We keep being asked by office fit-out customers for a desk arm that carries one monitor, and I'd like us to have our own. People want to pull the screen close, push it back when they need the desk for paper, and change its height many times a day with one hand. Plan on 50,000 a year and a factory cost of no more than €40. We have the usual shop for office hardware: presses, moulding, machining, welding, coating and assembly. Outside suppliers do castings, forgings, extrusions, turned parts, springs and fasteners.

It should take screens of 3 to 8 kg, with their weight up to 40 mm in front of the mounting face, on the standard VESA 75 and 100 mm patterns with M4 screws. The middle of the screen should go from 200 to 450 mm above the desk, stay upright on the way, move with less than 30 N and stay where it's left. For tall and short users I want to shift that whole range by 80 mm without tools. The back of the screen should reach 650 mm from the desk's rear edge. It must tip 10° forward and 70° back, and turn to portrait.

Desks are chipboard, 15 to 30 mm thick, and mostly stand near a wall. So no drilling, no more than 40 mm of the mounting behind the desk, and the fitter tightens it from above, not lying on the floor. Two leads of up to 6 mm, plugs already on, should run tidily along the arm. Keep the arm under 5 kg so one person can hold it while fitting. It's for dry, heated offices.

**Design reasoning**

**What the screen asks of the arm**

I rate the structure at 9 kg, or 88 N, to leave a margin over the 8 kg asked. The arm below puts the screen's back 692 mm from the post and its weight 40 mm further out. That gives 88 N × 0.732 m = 64 N m at the post, before the arm's own weight. With the elbow square, the same load twists the first link with 88 N × 0.442 m = 39 N m.

Lifting 8 kg by hand takes 78 N against the 30 N allowed, so the weight must be balanced, and adjustably.

**Balancing 3 to 8 kg**

| Choice | Taken | Alternative and why it loses |
|---|---|---|
| Balance | Gas spring, 1,100 N, rising 15% over 35 mm | Counterweight 100 mm behind the pivot: 8 × 250/100 = 20 kg. Coil spring with the same even force: 165 N/35 mm = 4.7 N/mm, so 233 mm of precompression, longer than the space in the link |
| Keeping the screen upright | Parallelogram | Single lever: the screen tips 74° over the travel |
| Reach | Two links | One long link swings the screen sideways, but cannot bring it straight back |
| Desk fixing | Jaw drawn up by screws from above | Screw under the desk: the fitter must lie on the floor |
| Swivels | Acetal sleeves on cast spigots | Ball bearings need turned seats, on 100,000 spigots a year; the €40 decides |

The parallelogram is 250 mm long and swings 38° up and 36° down: 250 × (sin 38° + sin 36°) = 301 mm of lift.

The gas spring pushes from a nut below the beam's rear pivot to a pin 205 mm along the beam. Moving the nut changes the lever from 6 to 23 mm. At 23 mm and level, 1.18 kN × 23 mm = 27 N m, which balances 11 kg at 250 mm. About 1 kg of that is the arm, leaving 10 kg of screen. At 6 mm it balances about 2 kg. An M8 screw moves the nut: 17 mm / 1.25 mm = 13.6 turns of a hex key.

At the smallest lever the spring's eye lies across the beam's pivot axis. The beam therefore turns on two short stub pins with the eye between them.

**Reach and height**

The first link is 290 mm long. From post to screen back: 290 + 38 + 250 + 34 + 80 = 692 mm. The first link also climbs, so its elbow seat is 97.5 mm above the hub's underside. That adds screen height without a taller post.

A slit collar with a cam lever sets the height on the post. The post is 206 mm long: 40 in its socket, 23 for the collar, 39 for the link's sleeve, 102 of adjustment and 2 spare. As a 32 mm tube with 2.5 mm walls it has a section modulus of about 1,590 mm³, so 64 N m gives 41 MPa.

**Holding a chipboard desk**

The base's front edge is 58 mm ahead of the post and the clamp screws are 20 mm behind it. At full forward reach the screws hold 88 N × 674 mm / 78 mm = 760 N between them. Tightened to 6 N m, each M8 gives roughly 3.7 kN. A steel sole spreads the ribs' load over the desk.

**Swivels and head**

Elbow and head turn on 30 mm spigots, used as cast with 1° of taper. Slit sleeves follow that taper. A wave spring of 190 N under a keyed cap holds each barrel down and gives steady drag. Cast teeth end the pan at the head, 90° each way.

Tilt is held by two friction washers under disc springs. An 8 kg screen needs 78.5 N × 83 mm = 6.5 N m. With the springs 1.25 mm high, 2,200 N on the washers would hold only about 6.2 N m. The bolt therefore presses them to 1.1 mm, where they give 2,800 N: 6.2 × 2,800/2,200 = 7.9 N m. The screen plate turns on a shouldered rivet under its own disc springs.

**Leads with their plugs on**

Plugs will not pass through a tube, so the leads are laid in from below: into an open channel under the first link, and against the floor of the upper one. A removable cover holds them in each.

**Materials and processes at 50,000 a year**

| Pieces | Material | Process and what it asks |
|---|---|---|
| Base, collar, lower link, beam, parallel link, knuckles, swivel body | Aluminium A380 | Die-cast, drilled or reamed, powder coated; 1° draft, open channels, slides for cross features |
| Post | Aluminium 6063-T6 | Extruded, sawn, tapped, anodised; one section |
| Swivel caps, cam lever | Zinc | Die-cast; little machining |
| Clevis nut | 42CrMo4 | Metal injection moulded, tapped, reamed; even sections |
| Jaw, tilt yoke, screen plate | S355 | Pressed; jaw and yoke bent in the die, plate dished before piercing |
| Base sole | S235 | Blanked, zinc-plated |
| Covers; post cap | ABS; TPE | Moulded; thin walls, draft |
| Sleeves, bushes, thrust washers | Acetal | Moulded; sleeves slit to suit their seats |
| Friction washers | PA6-GF30 | Moulded flat |
| Tension screw, plate rivet, jaw nuts, thumb screws | C10C | Cold-headed |
| Pads | Rubber | Die-cut |

Aluminium keeps the large pieces light enough for the 5 kg limit. The gas spring, pins, disc and wave springs and standard fasteners are bought.

**Assembly**

1. Screw the post into the base from below, glue in the sole and pad, then hang the jaw and add cover and cap.
2. Slide on the collar, then the lower link with its sleeve.
3. Pin the gas spring to its nut, fit both in the elbow, and rivet the tension screw over its washer.
4. Pin on the beam, front knuckle and parallel link, then snap on the cable cover.
5. Set the upper link and then the head on their spigots, each under washer, spring, cap and screw.

**Check against the brief**

- Screens of 3 to 8 kg: balancing them is met. The top of travel is the worst place, and there the settings still span about 2.7 to 9 kg. Carrying them safely is missed until the base, jaw, ring and pin locks named below are worked out.
- Screen middle from 200 to 450 mm: met with the upper link swung clear; the collar as drawn gives 154 to 455 mm. Missed when the upper link is folded over the lower one, which stops it about 13° above level, with the screen's middle at 455 − 250 × (sin 38° − sin 13°) = 357 mm. A stop against folding would keep the screen from going right back, so I ask the buyer: may all heights below that need the links spread?
- Upright on the way: met, the parallelogram keeps the head's angle.
- Shift of 80 mm without tools: met, 102 mm.
- Under 30 N: to be tested; estimated at 11 to 21 N for 4 to 9 kg; the force at 3 kg has still to be worked out.
- Stays where left: to be tested. At the heaviest setting the balance drifts by about 8 N each way, which the spring's friction piston and the pivots must hold.
- Many height changes a day: not shown. A number of cycles must be agreed, then the wear of gas spring and bushes and the fatigue of the castings checked and tested against it.
- Reach of 650 mm: met, about 730 mm with the upper link level and 679 mm at the top of travel.
- Tip 10° and 70°: met, 15° and 90°. Portrait: met, the plate turns all round.
- Weight 40 mm ahead of the face: to be tested; the washers are estimated to hold 7.9 N m against the 6.5 needed.
- VESA 75 and 100: met, with 5 mm holes for M4.
- Desks of 15 to 30 mm: met, 13 to 35 mm.
- 40 mm behind the desk: met, about 24 mm.
- No drilling, tightened from above: met.
- Two 6 mm leads: met as to room, with at least 7.4 mm of depth under the covers. Neither the post nor the elbow has an end stop, so leads can be wound up; both joints must get one that still lets the links fold, and it isn't in the model yet.
- Under 5 kg: estimated at 4.0 kg as drawn; the stiffer base and jaw and the thicker ring will add to it, so to be weighed with them.
- €40: not costed, which must be done before release. As-cast spigots, moulded bearings and bought springs serve it.
- Dry, heated offices: met as to rust; all steel but the pins, the post's screws and the tension screw's washer is specified as painted, plated or blackened, and dry indoor air hardly rusts the rest.

**Trade-offs and changes still to make**

- With 9 kg at full reach straight behind the desk, the base is estimated to reach local yield and rock about 3°. Instructions won't reliably keep the screen over the desk, so the base and jaw must be stiffened to carry this load without yielding; their thicknesses have to be worked out, within the 1 kg of weight still spare.
- Running on cast spigots costs about 0.5° of lean at the elbow and 0.7° at the head.
- The lower link's ring near the elbow is estimated at 130 MPa, 170 at one point, against a yield of 160. The ring must be thickened until its peak is well below yield, by an amount still to be worked out. The first castings need a load test.
- A hard push against the upper stop may mark the elbow's sleeve and thrust washer; to be tested.
- The sole is glued over the post's screws, so the post is not serviceable.
- The beam's pins and the parallel link's front pin rely on their press fit alone. One that creeps out drops the screen, so each must be locked endwise by a screw or pin across it, for which room has to be found; a ring or plug won't fit where a rear stub faces the clevis nut.

The model below still has the old base, jaw and ring, pins without locks, and no end stops at post and elbow. All of these hold up its release.

design.py (build123d, millimetres) builds the pieces and their assembly, and ends with product, the parts list, where each made piece names the folder of its shop programs. Its other words: bodies: what moves as one, the first standing still; joins: how the copies of a body hold; joints: a tree, each at 0 in the pose drawn; stops: copies that meet at the end of a range; loops: pins that close a linkage; couples: gears, screws, belts and cables; order: each copy with the way it comes from, and how far; show: about six seconds of the product at work; stands: false if it is held, hung or bolted down; mounted: what a wall, door or bench holds; tube: a soft hose that may be pinched shut; prop: only held or worked on; carries: the load of its use; yearly: how many are made in a year; spec: the ratings, loads, sizes and flows of such a product; aside: pushed off its place meanwhile. Part 1 of 2:

FILE: design.py
"""Single-monitor desk arm: desk clamp, pole, lower link, gas-sprung parallelogram and tilting head."""
from collections import namedtuple
from itertools import combinations
from math import asin, atan2, cos, degrees, hypot, radians, sin, tan

from build123d import *


DRAFT = 1
LEAN = tan(radians(DRAFT))
WALL, SKIN, RIB, ROOT_R = 3.5, 2, 3, 0.7  # castings, plastic covers, ribs and their roots
PRESS, DOWEL_FIT = 0.08, 0.02  # interference of bushes and of knurls as pressed home, and of dowel pins
PEG_D, PEG_L = 3, 5
FAR = 400

LINK_BEARING, BEAM_BEARING, BEAM_RISE, SCREEN_BEARING = 239, 59, 20, 90
BASE_Z, COLLAR_Z = 20, 128.5

# Base and clamp
BASE_W, BASE_REAR, BASE_FRONT, BASE_H, BASE_CORNER = 190, -64, 58, 30, 13
BASE_SLOPE = 17
SOCKET_R, SOCKET_TOP_R, SOCKET_TOP, SOCKET_RIB = 23.3, 21.6, 75, 5
SOCKET_BORE, SOCKET_FLOOR, FLOOR_T = 32.2, 35, 5
CROSS_RIB_Y, LONG_RIB_X, SOLE_T = -5.5, (10, 45), 2.5
STEP_W, STEP_REAR, STEP_FRONT, STEP_H, STEP_CORNER, STEP_SLOPE, STEP_BLEND = 144, -36, 38, 7.5, 10, 20, 3.5
STEP_TOE = 0.5  # the cover's foot is blunted for its gate
STEP_PEGS = [(x, y) for x in (-60, 60) for y in (10, 26)]
JAW_W, JAW_T, JAW_BEND = 150, 5, 5
JAW_Y, JAW_REACH, JAW_FLANGE, JAW_PLAY = -47, 66, 39, 0.8
JAW_H = BASE_Z + BASE_H - WALL
CLAMP_X, CLAMP_Y = 47, -20  # the screws, which are tightened to 6 N m
CLAMP_SCREWS = [(-CLAMP_X, CLAMP_Y), (CLAMP_X, CLAMP_Y)]
NUT_D, NUT_HEAD, NUT_H, NUT_HOLE = 11.5, 15, 8.4, 12.5  # the jaw's nuts, which rise into the base
CUP_BORE, CUP_WALL, CUP_H, CUP_SEAT = 18.6, 3, 5, 0.8  # stiffening rings and raised seats for the screw heads
PAD_T, DESK_MAX = 1, 35
JAW_TRAVEL = DESK_MAX - (BASE_Z - JAW_T - 2 * PAD_T)

# Pole and collar
POLE_D, POLE_L, CAP_H = 32, 206, 5
POLE_WALL, PORT_D, PORT_R, PORT_BOSS = 2.5, 5, 10.5, 5
PORTS = [(PORT_R * cos(radians(a)), PORT_R * sin(radians(a))) for a in (90, 210, 330)]
# The collar is drawn as bored; the shut lever narrows its slit by 0.6 and takes up the play
COLLAR_R, COLLAR_H, COLLAR_NECK, COLLAR_BORE, SLIT = 21, 23, 18.7, 32.2, 2
LUG_X, LUG_Y, LUG_H, BOLT_Y = 15.5, -26, 16, -21
CAM_X, CAM_R, CAM_THROW, PAST_CENTRE, FORK = 23.5, 7.3, 0.8, 10, 5.4
LEVER_ARM = [(CAM_X + 3, BOLT_Y), (CAM_X + 1, -27.5), (14.5, -32.5, 4), (-15, -32.5, 4), (-20, -29.5, 1), (-19, LUG_Y, 1),
             (-11, LUG_Y), (-9, -29, 2), (13, -29, 2), (19.5, -25), (CAM_X - 3, BOLT_Y)]

# Swivels at the pole, elbow and head
BARREL_R, BARREL_H, FLANGE = 22.5, 39.5, 4.5
SPIGOT_R, NECK_R, SPIGOT_BOSS, KEY_W, BARREL_BORE = 15, 8, 17, 3, 16.7
SEAT_PLAY, RUN_PLAY, SLEEVE_SLIT = 0.01, 0.05, 3  # a side, where a liner is seated and where it runs, and its slit
SPIGOT_PLAY, CAP_RELIEF = 0.13, 0.4  # a side, where a liner runs on a spigot as cast, and room for the barrel to rock under the cap's rim
RECESS_R, RECESS_H, THRUST_T, WAVE_H, GATE_FLAT = 15.5, 2, 1, 1.3, 0.8  # thrust washer and wave spring under each cap
CAP_R, CAP_T, EAR_R, EAR_AT, EAR_H, EAR_TURN = 16, 2, 6.5, 10.7, 4, -27
PAN, TOOTH_H, TOOTH_ANGLE = 90, 7, 45  # the teeth that end the pan

# Lower link: the ends of its top and of its lower edge, between which they rise
LINK_L, LINK_H = 290, 97.5
LINK_TOP, LINK_EDGE = [(0, 41), (221, LINK_H)], [(17, 12), (231, 88)]
TRAY_HALF, TRAY_H, TRAY_R, CHANNEL_HALF, DRAG_Z = 19.5, 8, 3, 15.5, 21  # the step under the link, and the open channel in it
ELBOW_ROOF, LINK_WALL, LINK_RIB, WEDGE_X = 6.7, 4, 4.6, 16
HUB_BORE, SLEEVE_H, SLEEVE_PADS, PAD_FLARE = 18.2, 34.5, 6, 0.36
BAY, BAYS, FIRST_BAY, KEEL_X, KEEL_Y, KEEL_T = 36, 5, 22, 190, 6, 5.5  # ribs
DUCT_H, LID_X, LID_L, LID_AHEAD = 10, FIRST_BAY + 3.5 * BAY + 2, 150, 40  # the cable way under the ribs, its screw and its cover

# Parallelogram
BAR_L, PIVOT_GAP, PIVOT_X, PIVOT_Z, HEAD_X, HEAD_Z = 250, 35, 38, 45.5, 34, 8.5
UP, DOWN, STOP_REACH = 38, -36, (11, 18)
PIN_D, BUSH_D, BUSH_L, BUSH_FLANGE, SIDE_PLAY, EYE_R, BOSS_R = 8, 10, 5.5, 1, 0.3, 8.5, 8
ELBOW_HALF, FRONT_HALF, STUB_Y, STUB_L = 13.5, 10, 8, 14  # the beam turns on two stubs, and the gas spring's eye rises between them

# Gas spring and its adjuster
STRUT_PIN, STRUT_PIN_D, STRUT_EYE_R, STRUT_EYE_T, STRUT_NECK = (205, 4.5), 6, 6.5, 5, 16
TUBE_D, TUBE_L, ROD_D, ROD_L = 22, 75, 10, 145
LEVER_MIN, LEVER_SET, LEVER_MAX, ANCHOR_X = 6, 10.5, 23, 2  # balances 2, 4.2 and 10 kg
HEEL_UP, HEEL_DOWN = 6.5, 13
SCREW_X, BACK_X, SLOT_X, SLOT_HALF, BRIDGE_X, BRIDGE_T = 27, 17.6, 20.6, 7.5, 33.2, 3.5
TENSION_D, TENSION_HEAD, TENSION_HEAD_H, TENSION_KEY, TENSION_SOCKET, TENSION_NECK = 8, 13, 4, 5, 3, 2
JOURNAL_D, STUD_D, STUD_WASHER, STUD_HEAD, STUD_HEAD_T = 6, 4.2, 0.8, 6.5, 1.5

# Beam, along the line of its pivots
BEAM_HALF, BEAM_WALL, BEAM_FLAT, BEAM_BEVEL, BEAM_CROWN = 25.8, 2.6, 17, 5, 1.2
ARCH_X, ARCH_Z, ARCH_R = 117, 18.5, 1740
BEAM_LOWER = [(-39, -9, 3), (-28.5, -31, 2), (40, -13, 400), (150, 1, 1200), (253, 4.6)]
BEAM_UPPER = [(251, 24), (8, 19.5), (-14, 9, 10)]
SCOOP_R, SCOOP_Z, SCOOP_RISE, NOTCH_X = 28, 11.1, 8.2, 0
TIE_X, TIE_Z = 140, -3  # two ribs run on from the front ears and carry the beam's pull past the strut pin's hole in its flank

# Parallel link and cable cover, along the line of the link's pivots
CHEEK_HALF, WEB_HALF, WEB_T, CHEEK_TOP = 23.1, 19.9, 2.8, 37
PARALLEL_LOWER = [(-8, 0), (-8, -10.5, 8), (44, 1), (76, 6, 100), (213, 10.3), (254, -12, 10), (269.5, 1, 12)]
PARALLEL_UPPER = [(268, CHEEK_TOP, 5), (100, CHEEK_TOP, 100), (-7.5, 8, 6)]
SEAM = [(-12.5, 4.5), (80, 26, 300), (180, 25.5, 25), (213, 10.3)]
NOSE_SEAM, NOSE_STEP = [(228, -1), (247, 1, 30), (262, 7, 20), (271, 22)], 0.4
COVER_REAR = [(-12.5, -0.5), (11, -23)]
COVER_LOWER = [(4, -16.3), (70, 1.5, 300), (145, 5, 1000), (213, 6.8)]
FLOOR = [(14, -2.5), (44, 3.6), (76, 8.2, 100), (212, 12.5)]  # between the gas spring and the cables
CATCHES, CATCH_D, BARB, BARB_SLOPE, DUCT_W = [(55, 12), (172, 18)], 5, 0.45, 35, 24
GRIP_X, GRIP_Z, GRIP_PITCH, GRIPS, GRIP_GAP, GRIP_RISE = 76, -3.8, 18, 4, 1.8, 0.03  # the ribbed trough that holds the cables

# Head
TILT_X, TILT_Z, TILT_R, TILT_HALF, TILT_FACE, TILT_UP, TILT_DOWN = 37, 15, 13, 9, 22.5, 90, -15
FRICTION_T, YOKE_T, YOKE_BEND, YOKE_REACH, YOKE_HALF = 1.5, 3, 3, 30, 14.9
YOKE_LAND = (2, 11.2)  # below the axis, the ends of the edge that stops the downward tilt
TILT_BOLT, CLINCH_D, TILT_CHEEK = 8, 10.5, 4.5
# DIN 2093 disc springs: outside, bore, thickness and fitted height. Those of the tilt give 2800 N, those of the plate 650 N
TILT_DISC, PLATE_DISC = (20, 8.2, 1, 1.1), (20, 10.2, 0.8, 1)
SHOULDER_D, TAIL_D, RIVET_HEAD, RIVET_HEAD_T, SET_D, SET_T = 10, 7, 21, 2.5, 10.5, 2
VESA, VESA_HOLE = (100, 75), 5  # VESA MIS-D 100 and 75, for M4
PLATE_T, DISH, TIP_R, WAIST, WAIST_R = 2.5, 6, 8.5, 25.5, 16
DISH_LINE = [(0, -DISH), (24, -DISH), (37.5, -3.5), (43.5, 0), (90, 0)]
THUMB_D, THUMB_H, THUMB_L, THUMB_SLOT, THUMB_SLOT_DEPTH = 13.5, 5, 10, 1.2, 2
SCREEN_W, SCREEN_H, SCREEN_T = 507, 306, 30

PITCH = {4: 0.7, 6: 1, 8: 1.25, 10: 1.5}
ON_FLOOR = (Align.CENTER, Align.CENTER, Align.MIN)
Bore = namedtuple("Bore", "at along d depth kind", defaults=["drill"])


# ---- Shapes that several pieces use

def outline(points):
    """A polygon of (x, y) or (x, y, corner radius)."""
    with BuildLine() as line:
        FilletPolyline(*[p[:2] for p in points], radius=[sum(p[2:]) for p in points], close=True)
    face = Face(line.wire())
    return face if face.normal_at().Z > 0 else -face


def symmetric(half):
    """An outline from its half at +x."""
    return half + [(-p[0], *p[1:]) for p in half[::-1] if p[0]]


def both_ways(half):
    """An outline from its half at +y."""
    return half + [(p[0], -p[1], *p[2:]) for p in half[::-1]]


def across(points, y0=-FAR, y1=FAR):
    """A side outline (x, z), extruded from y0 to y1."""
    with BuildPart() as part:
        with BuildSketch(Plane.XZ.offset(-y0)):
            add(outline(points))
        extrude(amount=y1 - y0, dir=(0, 1, 0))
    return part.part


def along(half):
    """A bar along x, from the half (y, z) of its symmetric section."""
    with BuildPart() as part:
        with BuildSketch(Plane.YZ):
            add(outline(symmetric(half)))
        extrude(amount=FAR, both=True)
    return part.part


def drafted(half, way=1, z=0):
    """A slab along x, 2 x half wide at height z, that narrows upward (way 1) or downward (-1)."""
    return along([(half + way * 60 * LEAN, z - 60), (half - way * 60 * LEAN, z + 60)])


def turned(points):
    """An outline (r, z), revolved about z."""
    with BuildPart() as part:
        with BuildSketch(Plane.XZ):
            add(outline(points))
        revolve(axis=Axis.Z)
    return part.part


def pilot(bore):
    """Diameter and depth of the drill that goes before a tap or reamer."""
    if bore.kind == "tap":
        return round(bore.d - PITCH[bore.d] + 0.04, 1), bore.depth + 2 * PITCH[bore.d]
    return (round(bore.d - 0.2, 1), bore.depth + 0.6) if bore.kind == "ream" else (bore.d, bore.depth)


def drill(bores):
    """Cuts holes, with their drill points, from the part being built."""
    holes = []
    for bore in bores:
        d, depth = pilot(bore)
        steps = [(bore.d / 2, bore.depth)] + [(d / 2, bore.depth), (d / 2, depth)] * (bore.kind != "drill")
        holes.append(Plane(bore.at, z_dir=bore.along) * turned([(0, 0), (bore.d / 2, 0), *steps, (0, depth + d / 2 / tan(radians(59)))]))
    add(holes, mode=Mode.SUBTRACT)


def cross_bore(x, z, d, y0, y1, kind="ream"):
    return Bore((x, y0, z), (0, -1, 0), d, y0 - y1, kind)


def rotated(x, z, angle):
    return x * cos(radians(angle)) - z * sin(radians(angle)), x * sin(radians(angle)) + z * cos(radians(angle))


def plinth(width, rear, front, corner, height, slope, edge, wall=0, blend=7):
    """A low block with cut corners and sloping sides; with wall, the room inside it."""
    x, rear, front, corner = width / 2 - wall, rear + wall, front - wall, corner - 0.6 * wall
    with BuildPart() as part:
        with BuildSketch():
            add(outline(symmetric([(x - corner, rear), (x, rear + corner), (x, front - corner), (x - corner, front)])))
        extrude(amount=height - wall, taper=slope)
        fillet([e for e in part.edges() if 0.1 < e.center().Z < height - wall - 0.1], blend - wall)
        if edge:
            fillet(part.edges().group_by(Axis.Z)[-1], edge)
    return part.part


def rib(a, b, z, height, thickness=RIB):
    """A drafted rib from a to b in plan, rooted at z; it hangs if the height is negative."""
    with BuildPart() as part:
        with BuildSketch(Plane.XY.offset(z)):
            with Locations(((a[0] + b[0]) / 2, (a[1] + b[1]) / 2)):
                Rectangle(hypot(b[0] - a[0], b[1] - a[1]), thickness, degrees(atan2(b[1] - a[1], b[0] - a[0])))
        extrude(amount=height, taper=DRAFT)
    return part.part


def filleted(room):
    """The pockets of a core that draws downward, with their inside corners rounded."""
    pockets = []
    for pocket in room.solids():
        walls = [(face, face.edges()) for face in pocket.faces() if face.normal_at().Z > -0.5]
        sharp = [e for (a, of_a), (b, of_b) in combinations(walls, 2) for e in of_a
                 if e in of_b and a.normal_at(e @ 0.5).dot(b.normal_at(e @ 0.5)) < 0.9]
        pockets.append(pocket.fillet(ROOT_R, sharp))
    return pockets


def peg(length, play):
    """A plastic peg whose last PEG_L stands in a drilled hole."""
    r = (PEG_D - play) / 2
    return turned([(0, 0), (r + (length - PEG_L) * LEAN, 0), (r, length - PEG_L), (r, length - 0.6), (r - 0.3, length), (0, length)])


# ---- Base and clamp

BASE_BORES = ([Bore((x, y, BASE_H + CUP_SEAT), (0, 0, -1), NUT_HOLE, WALL + 2) for x, y in CLAMP_SCREWS]
              + [Bore((x, y, BASE_H), (0, 0, -1), PEG_D, WALL + 1) for x, y in STEP_PEGS]
              + [Bore((x, y, SOCKET_FLOOR), (0, 0, -1), 6.6, FLOOR_T + 1) for x, y in PORTS])


JAW_FOOT = [(JAW_W / 2, JAW_REACH, 8)]
JAW_TONGUE = [(JAW_W / 2, 13, 5), (CLAMP_X + 11, JAW_FLANGE, 5), (CLAMP_X - 12, JAW_FLANGE, 5), (SOCKET_R, 22, 5)]


def round_tongue(gap):
    """The corners of a line that runs so far outside the jaw's tongue, from its side to its notch."""
    return [(x + way * gap, JAW_Y + y + gap * (0.55 if k == 0 else 1)) for k, ((x, y, _), way) in enumerate(zip(JAW_TONGUE, (1, 0.55, -0.55, -0.55)))]


def socket_rib(grown=0):
    with BuildPart() as part:
        add(across([(-SOCKET_R - 0.5 - grown, BASE_H), (-SOCKET_TOP_R - 0.5 - grown, SOCKET_TOP - 1),
                    (-POLE_D / 2 - 2, SOCKET_TOP - 1), (-POLE_D / 2 - 2, BASE_H)]))
        add(drafted(SOCKET_RIB / 2 + grown, z=SOCKET_TOP), mode=Mode.INTERSECT)
    return part.part.rotate(Axis.Z, 90)


def make_base(machined=True):
    shape = BASE_W, BASE_REAR, BASE_FRONT, BASE_CORNER, BASE_H, BASE_SLOPE
    ceiling, (side, (tip, _), *_) = BASE_H - WALL, round_tongue(JAW_PLAY + RIB / 2)
    with BuildPart() as guide:  # a wall close round the jaw's tongue, which carries the screws' seats
        for way, mode in ((1, Mode.ADD), (-1, Mode.SUBTRACT)):
            with BuildSketch(Plane.XY.offset(BASE_H)):
                add(outline(symmetric([(side[0], 2 * BASE_REAR), side, (tip, CROSS_RIB_Y)])))
                offset(amount=way * RIB / 2, kind=Kind.INTERSECTION)
            extrude(amount=-BASE_H, taper=way * DRAFT, mode=mode)
    with BuildPart() as room:  # ribs that carry the socket
        add(plinth(*shape, 0, WALL))
        add([guide.part, rib((-BASE_W, CROSS_RIB_Y), (BASE_W, CROSS_RIB_Y), BASE_H, -BASE_H),
             *[rib((way * x, CROSS_RIB_Y), (way * x, BASE_FRONT), BASE_H, -BASE_H) for x in LONG_RIB_X for way in (-1, 1)]], mode=Mode.SUBTRACT)
        Cone(SOCKET_R - 1.5, SOCKET_R - 1, ceiling, align=ON_FLOOR, mode=Mode.SUBTRACT)
    with BuildPart() as base:
        add(plinth(*shape, 2.5))
        add(filleted(room), mode=Mode.SUBTRACT)
        add(split(plinth(*shape, 0, WALL), Plane.XY.offset(SOLE_T), Keep.BOTTOM, Mode.PRIVATE), mode=Mode.SUBTRACT)  # the sole's recess
        add(turned([(0, BASE_H), (SOCKET_R, BASE_H), (SOCKET_TOP_R, SOCKET_TOP, 1.2), (0, SOCKET_TOP)]))
        add(socket_rib())
        with Locations(*[(x, y, BASE_H) for x, y in CLAMP_SCREWS]):
            r = CUP_BORE / 2
            add(turned([(0, 0), (r + CUP_WALL, 0), (r + CUP_WALL - 0.2, CUP_H), (r + 0.2, CUP_H), (r, CUP_SEAT), (0, CUP_SEAT)]))
        Cone(SOCKET_R - 4.3, SOCKET_R - 5, SOCKET_FLOOR - FLOOR_T - 1, align=ON_FLOOR, mode=Mode.SUBTRACT)
        with Locations((0, 0, SOCKET_FLOOR - FLOOR_T - 1)):
            Cone(SOCKET_R - 5, SOCKET_R - 6, 1, align=ON_FLOOR, mode=Mode.SUBTRACT)
        if machined:
            with Locations((0, 0, SOCKET_FLOOR)):
                Cylinder(SOCKET_BORE / 2, SOCKET_TOP, align=ON_FLOOR, mode=Mode.SUBTRACT)
            drill(BASE_BORES)
    return base.part


def make_base_cover():
    shape = STEP_W, STEP_REAR, STEP_FRONT, STEP_CORNER, STEP_H, STEP_SLOPE
    with BuildPart() as cover:
        add(plinth(*shape, 1.5, blend=STEP_BLEND))
        add(plinth(STEP_W - 2 * STEP_TOE, STEP_REAR + STEP_TOE, STEP_FRONT - STEP_TOE, STEP_CORNER, 2 * STEP_H, DRAFT, 0, blend=STEP_BLEND), mode=Mode.INTERSECT)
        add(plinth(*shape, 0.5, SKIN, STEP_BLEND), mode=Mode.SUBTRACT)
        Hole(SOCKET_R + 0.2, 2 * STEP_H)
        with Locations((0, 0, -BASE_H - 1)):
            add(socket_rib(0.4), mode=Mode.SUBTRACT)
        with Locations(*[Pos(x, y, STEP_H - SKIN) * Rot(180, 0, 0) for x, y in STEP_PEGS]):
            add(peg(STEP_H - SKIN + WALL + 0.5, 0.4))
    return cover.part


def channel(inside, depth, t, bend):
    """The section of a U of sheet, its web's outside on x = 0 and its legs toward +x."""
    half = inside / 2
    return [(depth, half), (t, half, bend), (t, -half, bend), (depth, -half),
            (depth, -half - t), (0, -half - t, bend + t), (0, half + t, bend + t), (depth, half + t)]


JAW_NUTS = [(x, y - JAW_Y, JAW_H - JAW_T) for x, y in CLAMP_SCREWS]
NUT_BORES = [Bore((0, 0, NUT_H), (0, 0, -1), 8, NUT_H + 3, "tap")]


def nut_outline(d):
    return [(0, 0), (NUT_HEAD / 2, 0), (d / 2, (NUT_HEAD - d) / 2), (d / 2, NUT_H - 0.3), (d / 2 - 0.3, NUT_H), (0, NUT_H)]


def make_jaw_nut():
    """Countersunk and knurled; the screw draws it into its seat."""
    with BuildPart() as nut:
        add(turned(nut_outline(NUT_D + PRESS)))
        drill(NUT_BORES)
    return nut.part


def make_jaw():
    with BuildPart() as jaw:
        for level, leg in enumerate((JAW_FOOT, JAW_TONGUE)):
            with BuildSketch(Plane.XY.offset(level * JAW_H / 2)):
                add(outline(symmetric([(JAW_W / 2, -1), *leg])))
            extrude(amount=JAW_H / 2)
        with BuildSketch(Plane.YZ), Locations((0, JAW_H / 2)):
            add(outline(channel(JAW_H - 2 * JAW_T, JAW_REACH, JAW_T, JAW_BEND)))
        extrude(amount=JAW_W, both=True, mode=Mode.INTERSECT)
        with Locations(*JAW_NUTS):
            add(turned(nut_outline(NUT_D)), mode=Mode.SUBTRACT)
    return jaw.part


def footing(inset):
    """The base's plan, so far inside its rim, cut away for the jaw and behind the desk's edge."""
    edge, front, rear = BASE_W / 2 - inset, BASE_FRONT - inset, JAW_Y + JAW_T + 1
    corner, tongue = BASE_CORNER - 0.6 * inset, round_tongue(JAW_PLAY)
    return symmetric([*[(x, y, 3) for x, y in tongue[::-1]], (tongue[0][0], rear, 2), (edge, rear, 2), (edge, front - corner, 5), (edge - corner, front, 5)])


SOLE, BASE_PAD = footing(WALL + 1.2), footing(0.5)
JAW_PAD = symmetric([(JAW_W / 2 - 2, JAW_T + JAW_BEND + 1, 6), (JAW_W / 2 - 2, JAW_REACH - 2, 6)])


def flat(plan, thickness):
    with BuildPart() as part:
        with BuildSketch():
            add(outline(plan))
        extrude(amount=thickness)
    return part.part


def make_base_sole():
    """It spreads the load of the base's ribs over the desk."""
    return flat(SOLE, SOLE_T)


def make_base_pad():
    return flat(BASE_PAD, PAD_T)


def make_jaw_pad():
    return flat(JAW_PAD, PAD_T)


# ---- Pole and collar

POLE_BORES = [Bore((x, y, 0), (0, 0, 1), 6, 23, "tap") for x, y in PORTS]

def pole_section():
    with BuildSketch() as section:  # three screw ports inside the tube
        Circle(POLE_D / 2)
        Circle(POLE_D / 2 - POLE_WALL, mode=Mode.SUBTRACT)
        with Locations(*PORTS):
            Circle(PORT_BOSS)
        fillet([v for v in section.vertices() if abs(hypot(v.X, v.Y) + POLE_WALL - POLE_D / 2) < 0.01 and abs(v.Y) > 0.01], 1.5)
        with Locations(*PORTS):
            Circle(PORT_D / 2, mode=Mode.SUBTRACT)
    return section.sketch


def make_pole():
    with BuildPart() as pole:
        extrude(pole_section(), POLE_L)
        drill(POLE_BORES)
    return pole.part

def make_pole_cap():
    r, port = POLE_D / 2, PORT_D / 2
    with BuildPart() as cap:
        add(turned([(0, CAP_H), (9, CAP_H, 15), (r, 1.5, 1), (r, 0), (r - 2.3, 0), (r - 2.4, 0.6), (8.5, CAP_H - SKIN, 13), (0, CAP_H - SKIN)]))
        with Locations(*PORTS):  # soft, hollow pegs, squeezed into the screw ports
            add(turned([(0, 2.8), (port + 0.4, 2.8), (port + 0.3, 1 - PEG_L), (port - 0.3, -PEG_L), (1.2, -PEG_L), (1.1, 2), (0, 2)]))
    return cap.part


COLLAR_BOLT = Bore((LUG_X, BOLT_Y, 0), (-1, 0, 0), 4.5, 2 * LUG_X + 1)


def make_collar(machined=True):
    top = COLLAR_H / 2
    with BuildPart() as collar:
        add(turned([(0, 0), (COLLAR_R, 0), (COLLAR_R - 0.2, top - 2.5, 0.8), (COLLAR_NECK + 0.3, top - 2), (COLLAR_NECK, top), (0, top)]))
        with BuildSketch():
            add(outline(symmetric([(LUG_X, 0), (LUG_X, LUG_Y, 1)])))
        extrude(amount=LUG_H / 2, taper=DRAFT)
        mirror(about=Plane.XY)
        if machined:
            Hole(COLLAR_BORE / 2, COLLAR_H)
            with Locations((0, LUG_Y, 0)):
                Box(SLIT, -LUG_Y, 2 * COLLAR_H, mode=Mode.SUBTRACT)
            drill([COLLAR_BOLT])
    return collar.part


LEVER_BORES = [Bore((CAM_X, BOLT_Y, LUG_H / 2), (0, 0, -1), 4.1, LUG_H + 1)]


def lever_fork():
    """The slot for the eye bolt."""
    with BuildPart() as fork:
        with BuildSketch(Plane.XZ.offset(4.8 - BOLT_Y)), Locations((CAM_X, 0)):
            Rectangle(3 * CAM_R, FORK)
        extrude(amount=-3 * CAM_R, taper=-DRAFT)
    return fork.part


def make_cam_lever(machined=True):
    throw = rotated(CAM_THROW, 0, 180 - PAST_CENTRE)
    with BuildPart() as lever:
        with BuildSketch():
            add(outline(LEVER_ARM))
        extrude(amount=LUG_H / 2, taper=DRAFT)
        with Locations((CAM_X + throw[0], BOLT_Y + throw[1])):
            Cone(CAM_R, CAM_R - LUG_H / 2 * LEAN, LUG_H / 2, align=ON_FLOOR)
        mirror(about=Plane.XY)
        add(lever_fork(), mode=Mode.SUBTRACT)
        if machined:
            drill(LEVER_BORES)
    return lever.part


# ---- Swivels

SPIGOT_H = FLANGE + BARREL_H - RECESS_H + THRUST_T + WAVE_H  # the cap is screwed home on it, clear of the barrel
CEILING = BARREL_H - RECESS_H - RIB
SHOULDER_Z = FLANGE + CEILING - 1


def spigot(foot, shoulder=SHOULDER_Z):
    """A hollow, keyed spigot standing on z = 0, its wall carried down to foot."""
    root = SPIGOT_R - WALL
    with BuildPart() as part:
        add(turned([(0, foot), (SPIGOT_R + 0.3 + foot * LEAN, foot), (SPIGOT_R + 0.3, -1), (SPIGOT_R, 0), (SPIGOT_R - shoulder * LEAN, shoulder, 1),
                    (NECK_R, shoulder), (NECK_R - 0.1, SPIGOT_H), (0, SPIGOT_H)]))
        add(rib((-NECK_R + 0.4, 0), (NECK_R - 0.4, 0), SPIGOT_H, CAP_T - 0.1, KEY_W))
    boss, inside = SPIGOT_H - SPIGOT_BOSS, shoulder - WALL
    return part.part, turned([(0, foot), (root - foot * LEAN, foot), (root - inside * LEAN, inside, 1),
                              (NECK_R - 0.5, inside, 1), (NECK_R - 0.8, boss), (0, boss)])


def spigot_bore(x, z):
    return Bore((x, 0, z + SPIGOT_H + CAP_T), (0, 0, -1), 10, SPIGOT_BOSS + CAP_T + 3.5, "tap")


def sector(r, width, middle, angle, z0, z1, flare=0):
    with BuildPart() as part:
        with BuildSketch(Plane.XZ.rotated((0, 0, middle - angle / 2))):
            add(outline([(r - width / 2, z0), (r + width / 2, z0), (r + width / 2 + flare, z1), (r - width / 2 - flare, z1)]))
        revolve(axis=Axis.Z, revolution_arc=angle)
    return part.part


def barrel():
    floor = BARREL_H - RECESS_H
    return turned([(0, 0), (BARREL_R, 0), (BARREL_R - BARREL_H * LEAN, BARREL_H, 0.8), (RECESS_R + 0.1, BARREL_H), (RECESS_R, floor), (0, floor)])


def barrel_room():
    """The seat of the sleeve, and the hole for the spigot's neck."""
    floor = BARREL_H - RECESS_H
    return turned([(0, 0), (BARREL_BORE, 0), (BARREL_BORE - CEILING * LEAN, CEILING, 0.8), (NECK_R + 0.4, CEILING), (NECK_R + 0.3, floor), (0, floor)])


def make_thrust_washer():
    """A flat on its rim keeps the stub of the gate off the barrel."""
    r = RECESS_R - 0.2
    with BuildPart() as washer:
        add(ring(2 * r, 2 * NECK_R + 0.6, THRUST_T))
        split(bisect_by=Plane.YZ.offset(r - GATE_FLAT), keep=Keep.BOTTOM)
    return washer.part


def tooth(middle, inner, outer, root, height):
    """One of the teeth that end the pan, a little wider at its root for the draft; it hangs if the height is negative."""
    with BuildPart() as part:
        with BuildSketch(Plane.XY.offset(root)):
            add(outline([(0, 0), *[rotated(2 * outer, 0, middle + side * (TOOTH_ANGLE + 0.6) / 2) for side in (-1, 1)]]))
            Circle(outer, mode=Mode.INTERSECT)
            Circle(inner, mode=Mode.SUBTRACT)
        extrude(amount=height, taper=DRAFT)
    return part.part


def sleeve(inner, inner_top, outer, height):
    """A flanged liner, slit so that it takes the size of its seat, its flange cored out from below."""
    rim, top = BARREL_R - 1.8, FLANGE + height
    with BuildPart() as liner:
        add(turned([(inner + 0.4, 0), (inner + 2.1, 0), (inner + 2.2, FLANGE - SKIN), (rim - 0.1, FLANGE - SKIN), (rim, 0), (BARREL_R, 0),
                    (BARREL_R - 0.1, FLANGE), (outer, FLANGE), (outer - height * LEAN, top), (inner_top, top), (inner, 0.4)]))
        with BuildSketch(Plane.YZ):
            add(outline(symmetric([(SLEEVE_SLIT / 2, 0), (SLEEVE_SLIT / 2 + top * LEAN, top)])))
        extrude(amount=2 * BARREL_R, mode=Mode.SUBTRACT)
    return liner.part


def make_swivel_sleeve():
    height, inner = CEILING - 1, SPIGOT_R + SPIGOT_PLAY
    return sleeve(inner, inner - (FLANGE + height - 0.4) * LEAN, BARREL_BORE - SEAT_PLAY, height)


def make_pole_sleeve():
    """The pads of its bore are drafted up and down by turns, so that it fits the pole at both ends and the link doesn't rock."""
    bore, ends, span = POLE_D / 2 + RUN_PLAY, (0, FLANGE + SLEEVE_H), 360 / SLEEVE_PADS
    with BuildPart() as part:
        add(sleeve(bore - 0.1, bore - 0.1, HUB_BORE - SEAT_PLAY, SLEEVE_H))
        for k in range(SLEEVE_PADS):
            add(sector(bore - 1, 2, k * span, span, *ends[::(-1) ** k], PAD_FLARE), mode=Mode.SUBTRACT)
    return part.part


def make_swivel_cap():
    with BuildPart() as cap:
        add(turned([(0, 0), (RECESS_R - 0.4, 0), (RECESS_R - 0.3, CAP_RELIEF), (CAP_R, CAP_RELIEF), (CAP_R - 0.1, CAP_T, 0.8), (0, CAP_T)]))
        with Locations(rotated(EAR_AT, 0, EAR_TURN)):
            add(turned([(0, CAP_RELIEF), (EAR_R, CAP_RELIEF), (EAR_R - 0.2, EAR_H, 1.8), (0, EAR_H)]))
        with Locations((0, 0, CAP_T)):
            Cone(9, 9.2, EAR_H, align=ON_FLOOR, mode=Mode.SUBTRACT)
        Hole(5.25, EAR_H)
        Box(2 * NECK_R - 0.4, KEY_W + 0.2, 2 * EAR_H, mode=Mode.SUBTRACT)  # keyway
    return cap.part


# ---- Lower link

def height(line, x):
    (x0, z0), (x1, z1) = line
    return z0 + (z1 - z0) * min((x - x0) / (x1 - x0), 1)


def link_line(line, drop=0, radius=0):
    """The top or lower edge of the link in side view, level beyond its ends."""
    return [(-1, line[0][1] - drop), *[(x, z - drop, radius) for x, z in line if x], (LINK_L + 2 * BARREL_R, line[1][1] - drop)]


def link_body(half, upper, lower, way=1):
    """A round-ended bar between two lines, flared in plan so that its draft leaves it evenly wide."""
    z = 0 if way > 0 else LINK_H
    near, far = half - 0.3 + abs(LINK_EDGE[0][1] - z) * LEAN, half + abs(LINK_EDGE[1][1] - z) * LEAN
    with BuildPart() as body:
        with BuildSketch(Plane((0, 0, z), (1, 0, 0), (0, 0, way))):
            with BuildLine():
                Polyline(both_ways([(LINK_L, far), (LINK_EDGE[1][0], far), (0, near)]))
                ThreePointArc((LINK_L, -far), (LINK_L + far, 0), (LINK_L, far))
            make_face()
        extrude(amount=LINK_H + 1, taper=DRAFT)
        add(across(upper + lower[::-1]), mode=Mode.INTERSECT)
    return body.part


def rim(body, up):
    """The edges between a link body's flanks and its top (up 1) or bottom (-1)."""
    flanks, lids = ([e for f in body.faces() if test(f.normal_at()) for e in f.edges()]
                    for test in (lambda n: abs(n.Z) < 0.1 and n.X > -0.9, lambda n: up * n.Z > 0.5))
    return [e for e in lids if e in flanks]


def hub(way=1, grown=0):
    """The hub, widest at the link's lower edge; inside the link (way -1) it widens on upward."""
    r, z = BARREL_R + grown, LINK_EDGE[0][1]
    return turned([(0, 0), (r - z * LEAN, 0), (r, z), (r - way * (LINK_H - z) * 1.1 * LEAN, LINK_H), (0, LINK_H)])


LINK_SLOPE = degrees(atan2(LINK_EDGE[1][1] - LINK_EDGE[0][1], LINK_EDGE[1][0] - LINK_EDGE[0][0]))
LINK_BACK = Plane((0, 0, LINK_TOP[0][1]), z_dir=(LINK_TOP[0][1] - LINK_H, 0, LINK_TOP[1][0]))
LID = Pos(LID_X, 0, height(LINK_EDGE, LID_X) - TRAY_H) * Rot(0, -LINK_SLOPE, 0)
LINK_BORES = [spigot_bore(LINK_L, LINK_H), cross_bore(0, DRAG_Z, 6, BARREL_R, HUB_BORE - 3.5, "tap"),
              Bore(tuple((LID * Pos(0, 0, SKIN)).position), tuple(Plane(LID).z_dir), 4, 9.5, "tap")]


def hub_room():
    top = SLEEVE_H + 0.2
    return turned([(0, 0), (HUB_BORE, 0), (HUB_BORE - top * LEAN, top), (POLE_D / 2 + 0.8, top), (POLE_D / 2 + 0.4, 2 * top), (0, 2 * top)])


def make_lower_link(machined=True):
    top, edge, (start, knee) = link_line(LINK_TOP), link_line(LINK_EDGE), LINK_TOP
    roof = [(-1, start[1] - LINK_WALL), (knee[0] - 5, LINK_H - ELBOW_ROOF), (top[-1][0], LINK_H - ELBOW_ROOF)]
    with BuildPart() as boss:
        add(hub())
        split(bisect_by=LINK_BACK.offset(-0.2), keep=Keep.BOTTOM)
        fillet(boss.faces().sort_by(Axis.Z)[-1].edges(), 1.5)
    with BuildPart() as step:
        add(link_body(TRAY_HALF, link_line(LINK_EDGE, -1), link_line(LINK_EDGE, TRAY_H, 20), -1))
        fillet(rim(step, -1), TRAY_R)
    channel = link_body(CHANNEL_HALF, roof, link_line(LINK_EDGE, TRAY_H + 3))
    channel -= [hub(-1, 0.1), across([(-1, -5), (WEDGE_X, -5), (WEDGE_X + LINK_H * LEAN, LINK_H), (-1, LINK_H)])]
    with BuildPart() as room:  # crossed ribs against twist, and two keels and a ring at the elbow
        add(channel)
        bays = [(FIRST_BAY + bay * BAY, side * 1.2 * CHANNEL_HALF) for bay in range(BAYS) for side in (1, -1)]
        add([rib((x - BAY / 20, y), (x + BAY + BAY / 20, -y), height(LINK_TOP, x + BAY), -55, LINK_RIB) for x, y in bays]
            + [rib((KEEL_X, y), (LINK_L, y), LINK_H, -45, KEEL_T) for y in (KEEL_Y, -KEEL_Y)]
            + [Pos(LINK_L, 0, LINK_H) * turned([(0, 0), (TRAY_HALF, 0), (TRAY_HALF - 30 * LEAN, -30), (0, -30)])], mode=Mode.SUBTRACT)
    with BuildPart() as duct:  # the cable way
        add(channel)
        start, end = (height(LINK_EDGE, x) - TRAY_H + DUCT_H for x in (0, KEEL_X))
        add(across([(0, -10), (0, start), (KEEL_X, end, 20), (LINK_L, end), (LINK_L, -10)]), mode=Mode.INTERSECT)
    with BuildPart() as pillar:  # for the cover's screw
        add(rib((LID_X - 8, 0), (LID_X + 4, 0), height(LINK_TOP, LID_X - 8) - 1, -30, 8.8))
        split(bisect_by=Plane(LID).offset(SKIN))
    post, hollow = spigot(-ELBOW_ROOF)
    hollow += turned([(0, -ELBOW_ROOF), (CHANNEL_HALF, -ELBOW_ROOF, 1), (CHANNEL_HALF + 20 * LEAN, -ELBOW_ROOF - 20), (0, -ELBOW_ROOF - 20)])
    with BuildPart() as link:
        add(link_body(BARREL_R, link_line(LINK_TOP, 0, 20), edge))
        fillet(rim(link, 1), 1.5)
        add(step.part)
        add([*filleted(room), duct.part], mode=Mode.SUBTRACT)
        add([boss.part, pillar.part, Pos(LINK_L, 0, LINK_H) * post])
        add([hub_room(), Pos(LINK_L, 0, LINK_H) * hollow], mode=Mode.SUBTRACT)
        if machined:
            drill(LINK_BORES)
    return link.part


def make_link_cover():
    """It is screwed over the cables, which leave at its open ends."""
    half, rail = CHANNEL_HALF - 0.5, DUCT_H * cos(radians(LINK_SLOPE)) - 0.2
    with BuildPart() as cover:
        with BuildSketch(), Locations((LID_AHEAD - LID_L / 2, 0)):
            RectangleRounded(LID_L, 2 * half, 1)
        extrude(amount=rail, taper=DRAFT)
        add(along([(half - 1.4, 2 * rail), (half - 1.8, SKIN, 0.6)]), mode=Mode.SUBTRACT)
        Hole(2.25, SKIN)
    return cover.part


# ---- Upper link

LOWER_Z = PIVOT_Z - PIVOT_GAP
SLOT_TOP, SLOT_BOTTOM = PIVOT_Z - LEVER_MIN + HEEL_UP, PIVOT_Z - LEVER_MAX - HEEL_DOWN
HEAD_SEAT, WASHER_SEAT = SLOT_TOP + BRIDGE_T, SLOT_BOTTOM - BRIDGE_T
PIN_SEAT, STRUT_PIN_SEAT = PIN_D - DOWEL_FIT, STRUT_PIN_D - DOWEL_FIT
ELBOW_BORES = [*[cross_bore(PIVOT_X, z, BUSH_D, ELBOW_HALF, -ELBOW_HALF - 1) for z in (PIVOT_Z, LOWER_Z)],
               cross_bore(PIVOT_X + ANCHOR_X, PIVOT_Z - PIVOT_GAP / 2, STRUT_PIN_D + 0.5, ELBOW_HALF, -ELBOW_HALF - 1, "drill"),  # to drive the anchor pin out
               Bore((SCREW_X, 0, HEAD_SEAT), (0, 0, -1), TENSION_D + 0.2, BRIDGE_T + 1), Bore((SCREW_X, 0, WASHER_SEAT), (0, 0, 1), JOURNAL_D + 0.1, BRIDGE_T + 1)]


def elbow_slot():
    """The clevis nut's track between two bridges."""
    rise = (BRIDGE_X - SLOT_X) * LEAN
    with BuildPart() as slot:
        add(across([(SLOT_X, -1), (SLOT_X, WASHER_SEAT), (BRIDGE_X, WASHER_SEAT + rise), (BRIDGE_X, SLOT_BOTTOM - rise), (SLOT_X, SLOT_BOTTOM),
                    (SLOT_X, SLOT_TOP), (BRIDGE_X, SLOT_TOP + rise), (BRIDGE_X, HEAD_SEAT), (SLOT_X, HEAD_SEAT), (SLOT_X, 70), (70, 70), (70, -1)]))
        with BuildSketch(Plane.YZ.offset(SLOT_X)):
            Rectangle(2 * SLOT_HALF, FAR)
        extrude(amount=PIVOT_X, taper=-DRAFT, mode=Mode.INTERSECT)
    return slot.part


def make_elbow_knuckle(machined=True):
    """A barrel and the forked lug that carries the parallelogram."""
    nose, top = PIVOT_X + EYE_R, PIVOT_Z + EYE_R
    with BuildPart() as knuckle:
        add(barrel())
        add(across([(RECESS_R + 1, 0), (nose, 0, EYE_R + 2), (nose, top, EYE_R - 0.1), (PIVOT_X - 3.6, top, EYE_R - 0.1), (PIVOT_X - 8, HEAD_SEAT),
                    (BACK_X + 0.3, HEAD_SEAT, 1), (BACK_X, BARREL_H - 1), (RECESS_R + 1, BARREL_H - 1)], -ELBOW_HALF, ELBOW_HALF))
        add([barrel_room(), elbow_slot()], mode=Mode.SUBTRACT)
        if machined:
            drill(ELBOW_BORES)
    return knuckle.part


CLEVIS_SCREW, CLEVIS_BACK, CLEVIS_HALF = SCREW_X - PIVOT_X - ANCHOR_X, SLOT_X - PIVOT_X - ANCHOR_X + 0.03, SLOT_HALF - 0.1
CLEVIS_BORES = [Bore((CLEVIS_SCREW, 0, HEEL_UP), (0, 0, -1), TENSION_D, HEEL_UP + HEEL_DOWN + 3, "tap"), cross_bore(0, 0, STRUT_PIN_SEAT, SLOT_HALF, -SLOT_HALF - 1)]


def make_clevis_nut(machined=True):
    """The travelling nut that anchors the gas spring; its heel slides on the back of the elbow's slot."""
    fork, root, eye = STRUT_EYE_T / 2 + 0.2, -STRUT_EYE_R - 0.3, STRUT_EYE_R - 1
    with BuildPart() as nut:
        with BuildSketch():
            add(outline(both_ways([(CLEVIS_BACK - 1, CLEVIS_HALF), (2 * eye, CLEVIS_HALF), (2 * eye, fork), (root, fork, 0.5)])))
        extrude(amount=HEEL_DOWN + 1, taper=DRAFT)
        mirror(about=Plane.XY)
        add(across([(CLEVIS_BACK, HEEL_UP), (root - 1, HEEL_UP), (root + 1, eye), (eye, eye, eye - 0.2), (eye, -eye, eye - 0.2),
                    (root - 0.6, -eye, 2), (root - 0.8, -HEEL_DOWN), (CLEVIS_BACK, -HEEL_DOWN)]), mode=Mode.INTERSECT)
        if machined:
            drill(CLEVIS_BORES)
    return nut.part


THREAD_END, JOURNAL_END = SLOT_BOTTOM - HEAD_SEAT + 0.3, WASHER_SEAT - HEAD_SEAT - 0.1
TENSION_CROWN = [(0, TENSION_HEAD_H), (TENSION_HEAD / 2 - 2.5, TENSION_HEAD_H), (TENSION_HEAD / 2, 1.5), (TENSION_HEAD / 2, 0)]


def tension_tail(upset):
    """The journal below the thread, and the stud that is riveted over its washer."""
    r, seat = STUD_D / 2, JOURNAL_END - STUD_WASHER
    end = seat - STUD_HEAD_T * (1 if upset else (STUD_HEAD / STUD_D) ** 2)
    foot = [(r, seat), (STUD_HEAD / 2, seat), (STUD_HEAD / 2, end)] if upset else [(r, end)]
    return [(JOURNAL_D / 2, THREAD_END), (JOURNAL_D / 2, JOURNAL_END), (r, JOURNAL_END), *foot, (0, end)]


def make_tension_screw(upset=True):
    """."""
    with BuildPart() as screw:
        add(turned([*TENSION_CROWN, (TENSION_D / 2, 0), (TENSION_D / 2, THREAD_END), *tension_tail(upset)]))
        with BuildSketch(Plane.XY.offset(TENSION_HEAD_H)):
            RegularPolygon(TENSION_KEY / 2, 6, major_radius=False)
        extrude(amount=-TENSION_SOCKET, mode=Mode.SUBTRACT)
    return screw.part


def arch(wall=0):
    """The beam's bevelled section, lofted along its arch and scooped for the hex key; with wall, the room inside."""
    half, shoulder = BEAM_HALF - wall, ARCH_Z - BEAM_BEVEL - 0.58 * wall
    side = [(half + 60 * LEAN, shoulder - 60), (half, shoulder, 3 - wall / 2), (BEAM_FLAT - 0.26 * wall, ARCH_Z - wall, 4 - wall)]
    centre = Axis((ARCH_X, 0, ARCH_Z - ARCH_R), (0, 1, 0))
    with BuildSketch(Plane.YZ.offset(ARCH_X)) as section:
        add(outline(symmetric(side + [(0, ARCH_Z + 1.6 * BEAM_CROWN - wall, 100)])))
    with BuildPart() as part:
        loft([section.sketch.rotate(centre, angle) for angle in (-6, 0, 6)])
        with Locations(Pos(0, 0, SCOOP_Z) * Rot(0, -SCOOP_RISE, 0) * Pos(0, 0, SCOOP_R) * Rot(0, 90, 0)):
            Cylinder(SCOOP_R + wall, 160, rotation=(0, 0, 180), mode=Mode.SUBTRACT)
    return part.part


def stop_face(angle, way):
    """The ends of a face that lands on the elbow's nose, above (way 1) or below (-1) a link's pivot, at that rise of the link."""
    return [rotated(EYE_R, way * reach, -angle) for reach in STOP_REACH]


REAR_FACE, FRONT_FACE = (half + BUSH_FLANGE + SIDE_PLAY for half in (ELBOW_HALF, FRONT_HALF))
BEAM_BORES = [cross_bore(0, 0, PIN_SEAT, BEAM_HALF + 1, -STUB_Y - STUB_L), cross_bore(BAR_L, 0, PIN_SEAT, WEB_HALF - 2, -WEB_HALF + 2),
              cross_bore(*STRUT_PIN, STRUT_PIN_D + 0.2, BEAM_HALF + 1, FRONT_FACE, "drill"),  # the pin passes freely through flank and rib
              cross_bore(*STRUT_PIN, STRUT_PIN_SEAT, BEAM_HALF + 1, -9.5)]

def make_beam(machined=True):
    (x, z), roof, nose, ear = STRUT_PIN, ARCH_Z + 2, BAR_L + BOSS_R, WEB_HALF - WEB_T - 0.7
    heel, toe = stop_face(DOWN, -1)
    inside = [  # side outline, inner and outer face of each pair of ears and ribs
        ([(-BOSS_R - 1, roof), (-BOSS_R, -BOSS_R, BOSS_R - 0.2), (BOSS_R - 3, -BOSS_R, BOSS_R), (BOSS_R + 40, roof)], REAR_FACE, REAR_FACE + 4),
        ([(-BOSS_R - 0.5, roof), (-BOSS_R + 0.5, -BOSS_R + 0.5, BOSS_R - 1), (BOSS_R - 0.5, -BOSS_R + 0.5, BOSS_R - 1), (BOSS_R + 0.5, roof)], REAR_FACE + 2, BEAM_HALF),
        ([heel, toe, (toe[0] + 5, toe[1]), (toe[0] + 46, roof), (heel[0] - 0.5, roof)], SLOT_HALF + 1, ELBOW_HALF - 1),
        ([(x - 11, roof), (x - 6, z - 6.5, 6), (x + 6, z - 6.5, 8), (x + 28, roof)], STRUT_EYE_T / 2 + 0.45, 8),
        ([(BAR_L - 40, roof), (BAR_L - 6, -BOSS_R, 9), (nose, -BOSS_R, BOSS_R), (nose + 0.3, BEAM_LOWER[-1][1] + 0.5), (BAR_L + 3, 10), (BAR_L + 2, roof)],
         FRONT_FACE, ear),
        ([(TIE_X, roof), (x - 12, TIE_Z, 60), (BAR_L, TIE_Z), (BAR_L, roof)], ear - RIB, ear)]
    with BuildPart() as lugs:
        for points, inner, outer in inside:
            with BuildPart():
                add(across(points))
                add(drafted(outer, -1), mode=Mode.INTERSECT)
                add(drafted(inner), mode=Mode.SUBTRACT)
        add(arch(BEAM_WALL / 2), mode=Mode.INTERSECT)
        add(across([BEAM_LOWER[0][:2], (0, -40), (FAR, -40), (FAR, roof), *BEAM_UPPER[1:]]), mode=Mode.INTERSECT)
    with BuildPart() as notch:
        add(across([(-40, 0), (NOTCH_X, 0), (NOTCH_X, roof), (-40, roof)]))
        add(drafted(REAR_FACE - 0.2), mode=Mode.INTERSECT)
    with BuildPart() as beam:
        add(arch())
        add([arch(BEAM_WALL), notch.part], mode=Mode.SUBTRACT)
        add(across(BEAM_LOWER + BEAM_UPPER), mode=Mode.INTERSECT)
        add(lugs.part)
        if machined:
            drill(BEAM_BORES)
    return beam.part


PARALLEL_BORES = [cross_bore(0, 0, PIN_SEAT, WEB_HALF + 1, -WEB_HALF - 1), cross_bore(BAR_L, 0, PIN_SEAT, CHEEK_HALF + 1, -18.2),
                  *[cross_bore(x, z, CATCH_D, WEB_HALF + 1, -WEB_HALF - 1, "drill") for x, z in CATCHES]]


def under_seam(rise=0):
    return across([(x, z + rise, *r) for x, z, *r in SEAM] + [(SEAM[-1][0], -40), (SEAM[0][0], -40)])


def make_parallel_link(machined=True):
    profile, bevel = across(PARALLEL_LOWER + PARALLEL_UPPER), CHEEK_TOP - 3
    heel, toe = stop_face(UP, 1)
    with BuildPart() as cheeks:
        add(along([(CHEEK_HALF + 20 * LEAN, -20), (CHEEK_HALF - bevel * LEAN, bevel), (WEB_HALF - WEB_T + 1.2, CHEEK_TOP - 0.5)]))
        add(under_seam(), mode=Mode.SUBTRACT)
    with BuildPart() as nose:  # the step round the front pivot
        add(across([*NOSE_SEAM, (FAR, NOSE_SEAM[-1][1]), (FAR, -20), (NOSE_SEAM[0][0], -20)]))
        add(drafted(CHEEK_HALF + NOSE_STEP), mode=Mode.INTERSECT)
    with BuildPart() as room:  # floor and pivot pads
        add(drafted(WEB_HALF - WEB_T, -1))
        add(across([(FLOOR[0][0] - 0.5, -20), *FLOOR, (FLOOR[-1][0] + 1, -20)]), mode=Mode.SUBTRACT)
        with BuildPart(mode=Mode.SUBTRACT):  # the upper stop, on either side of the gas spring
            add(across([(heel[0] - 0.5, -20), heel, toe, (toe[0] + 1.2, toe[1]), (toe[0] + 2, -20)]))
            add(drafted(SLOT_HALF + 1, -1), mode=Mode.SUBTRACT)
        for x, half in ((0, ELBOW_HALF), (BAR_L, FRONT_HALF)):
            with BuildPart(mode=Mode.SUBTRACT):
                add(across([(x - BOSS_R - 1, -20), (x + BOSS_R + 1, -20), (x + BOSS_R + 0.3, BOSS_R, BOSS_R), (x - BOSS_R - 0.3, BOSS_R, BOSS_R)]))
                add(drafted(half + BUSH_FLANGE + SIDE_PLAY, -1), mode=Mode.SUBTRACT)
    with BuildPart() as link:
        add(drafted(WEB_HALF, -1))
        add(across([(-20, -30), (FAR, -30), (FAR, bevel - 1), (-20, bevel - 1)]), mode=Mode.INTERSECT)
        add([cheeks.part, nose.part])
        add(profile, mode=Mode.INTERSECT)
        add(room.part, mode=Mode.SUBTRACT)
        if machined:
            drill(PARALLEL_BORES)
    return link.part


COVER_HALF = WEB_HALF + 0.45 + SKIN
BARB_ROOT = COVER_HALF - SKIN + 0.2


def cover_body(wall=0):
    """A trough swept along the cover's lower line; with wall, the room inside."""
    half, run = COVER_HALF - wall, 20 + wall
    start, bend, *_, end = (Vector(p[:2]) for p in COVER_LOWER)
    points = [start + (start - bend).normalized() * run, *[p[:2] for p in COVER_LOWER[1:-1]], end + Vector(run, 0.5)]
    with BuildPart() as body:
        with BuildLine(Plane.XZ) as path:
            FilletPolyline(*map(tuple, points), radius=[p[2] for p in COVER_LOWER[1:-1]])
        with BuildSketch(Plane(path.wire() @ 0, (0, 1, 0), path.wire() % 0)):
            add(outline(symmetric([(half + 40 * LEAN, 40 + wall), (half, wall, 2.8 - wall)])))
        sweep()
    return body.part


def barb_windows():
    """The room under each barb, down through the cover's floor."""
    with BuildPart() as windows:
        for x, z in CATCHES:
            with BuildPart():
                add(across([(x - 1.6, z - 1.3), (x + 1.6, z - 1.3), (x + 2.6, z - 30), (x - 2.6, z - 30)]))
                add(drafted(BARB_ROOT + 0.05, 1, z), mode=Mode.INTERSECT)
                add(drafted(BARB_ROOT - 2.2, -1, z), mode=Mode.SUBTRACT)
    return windows.part


def trough(start, length, wall=0):
    """A length of the trough that holds the cables; with wall, the room inside."""
    x0, x1, lean = GRIP_X + start, GRIP_X + start + length, 0.3
    z0, z1 = (GRIP_Z + wall + (x - GRIP_X) * GRIP_RISE for x in (x0, x1))
    return across([(x0, z0, 0.5), (x1, z1, 0.5), (x1 + lean, 9), (x0 - lean, 9)]) & drafted(COVER_HALF - 1.5 - wall, -1)


def trough_room():
    return trough(-GRIP_GAP, GRIPS * GRIP_PITCH + GRIP_GAP, GRIP_GAP)


def make_cable_cover():
    end = SEAM[-1][0]
    with BuildPart() as cover:
        add([cover_body(), *[trough(k * GRIP_PITCH, GRIP_PITCH - GRIP_GAP) for k in range(GRIPS)]])
        add([cover_body(SKIN), trough_room()], mode=Mode.SUBTRACT)
        add(across(COVER_REAR + [(end, -30)] + [(x, z - 0.2, *r) for x, z, *r in SEAM[::-1]]), mode=Mode.INTERSECT)
        with BuildSketch(Plane.XY.offset(12)):  # open notches, where the cables go in and out
            with Locations((end, 0)):
                Rectangle(2 * (end - GRIP_X - GRIPS * GRIP_PITCH + 1), DUCT_W)
            Rectangle(2 * (GRIP_X - 0.8), DUCT_W)
        extrude(amount=-36, taper=DRAFT, mode=Mode.SUBTRACT)
        add(barb_windows(), mode=Mode.SUBTRACT)
        for x, z in CATCHES:  # barbs that snap into the link's holes, sloped both ways so that the cover pulls off
            tip, rise = WEB_HALF + z * LEAN - BARB, 1.5 / tan(radians(BARB_SLOPE))
            with BuildSketch(Plane.YZ.offset(x)):
                add(outline([(tip + 1.5, z - 1.3 - rise), (tip, z - 1.3), (tip, z - 0.3), (tip + 1.5, z + 3.2)]))
                mirror(about=Plane.YZ)
            extrude(amount=1.5, both=True)
    return cover.part


FRONT_BORES = [spigot_bore(0, 0), *[cross_bore(-HEAD_X, -HEAD_Z - drop, BUSH_D, FRONT_HALF, -FRONT_HALF - 1) for drop in (0, PIVOT_GAP)]]
TONGUE_X, TONGUE_Z, SKIRT_Z = -HEAD_X - EYE_R, -HEAD_Z - PIVOT_GAP - BOSS_R, -22
TONGUE = [(TONGUE_X - HEAD_Z * LEAN, 0, EYE_R - 0.2), (-29, 0, 4), (-25, -5.5), (-12, -5.5), (-11.7, -HEAD_Z), (-12, SKIRT_Z),
          (-28, TONGUE_Z, BOSS_R), (TONGUE_X - (TONGUE_Z + HEAD_Z) * LEAN, TONGUE_Z, BOSS_R - 0.5)]
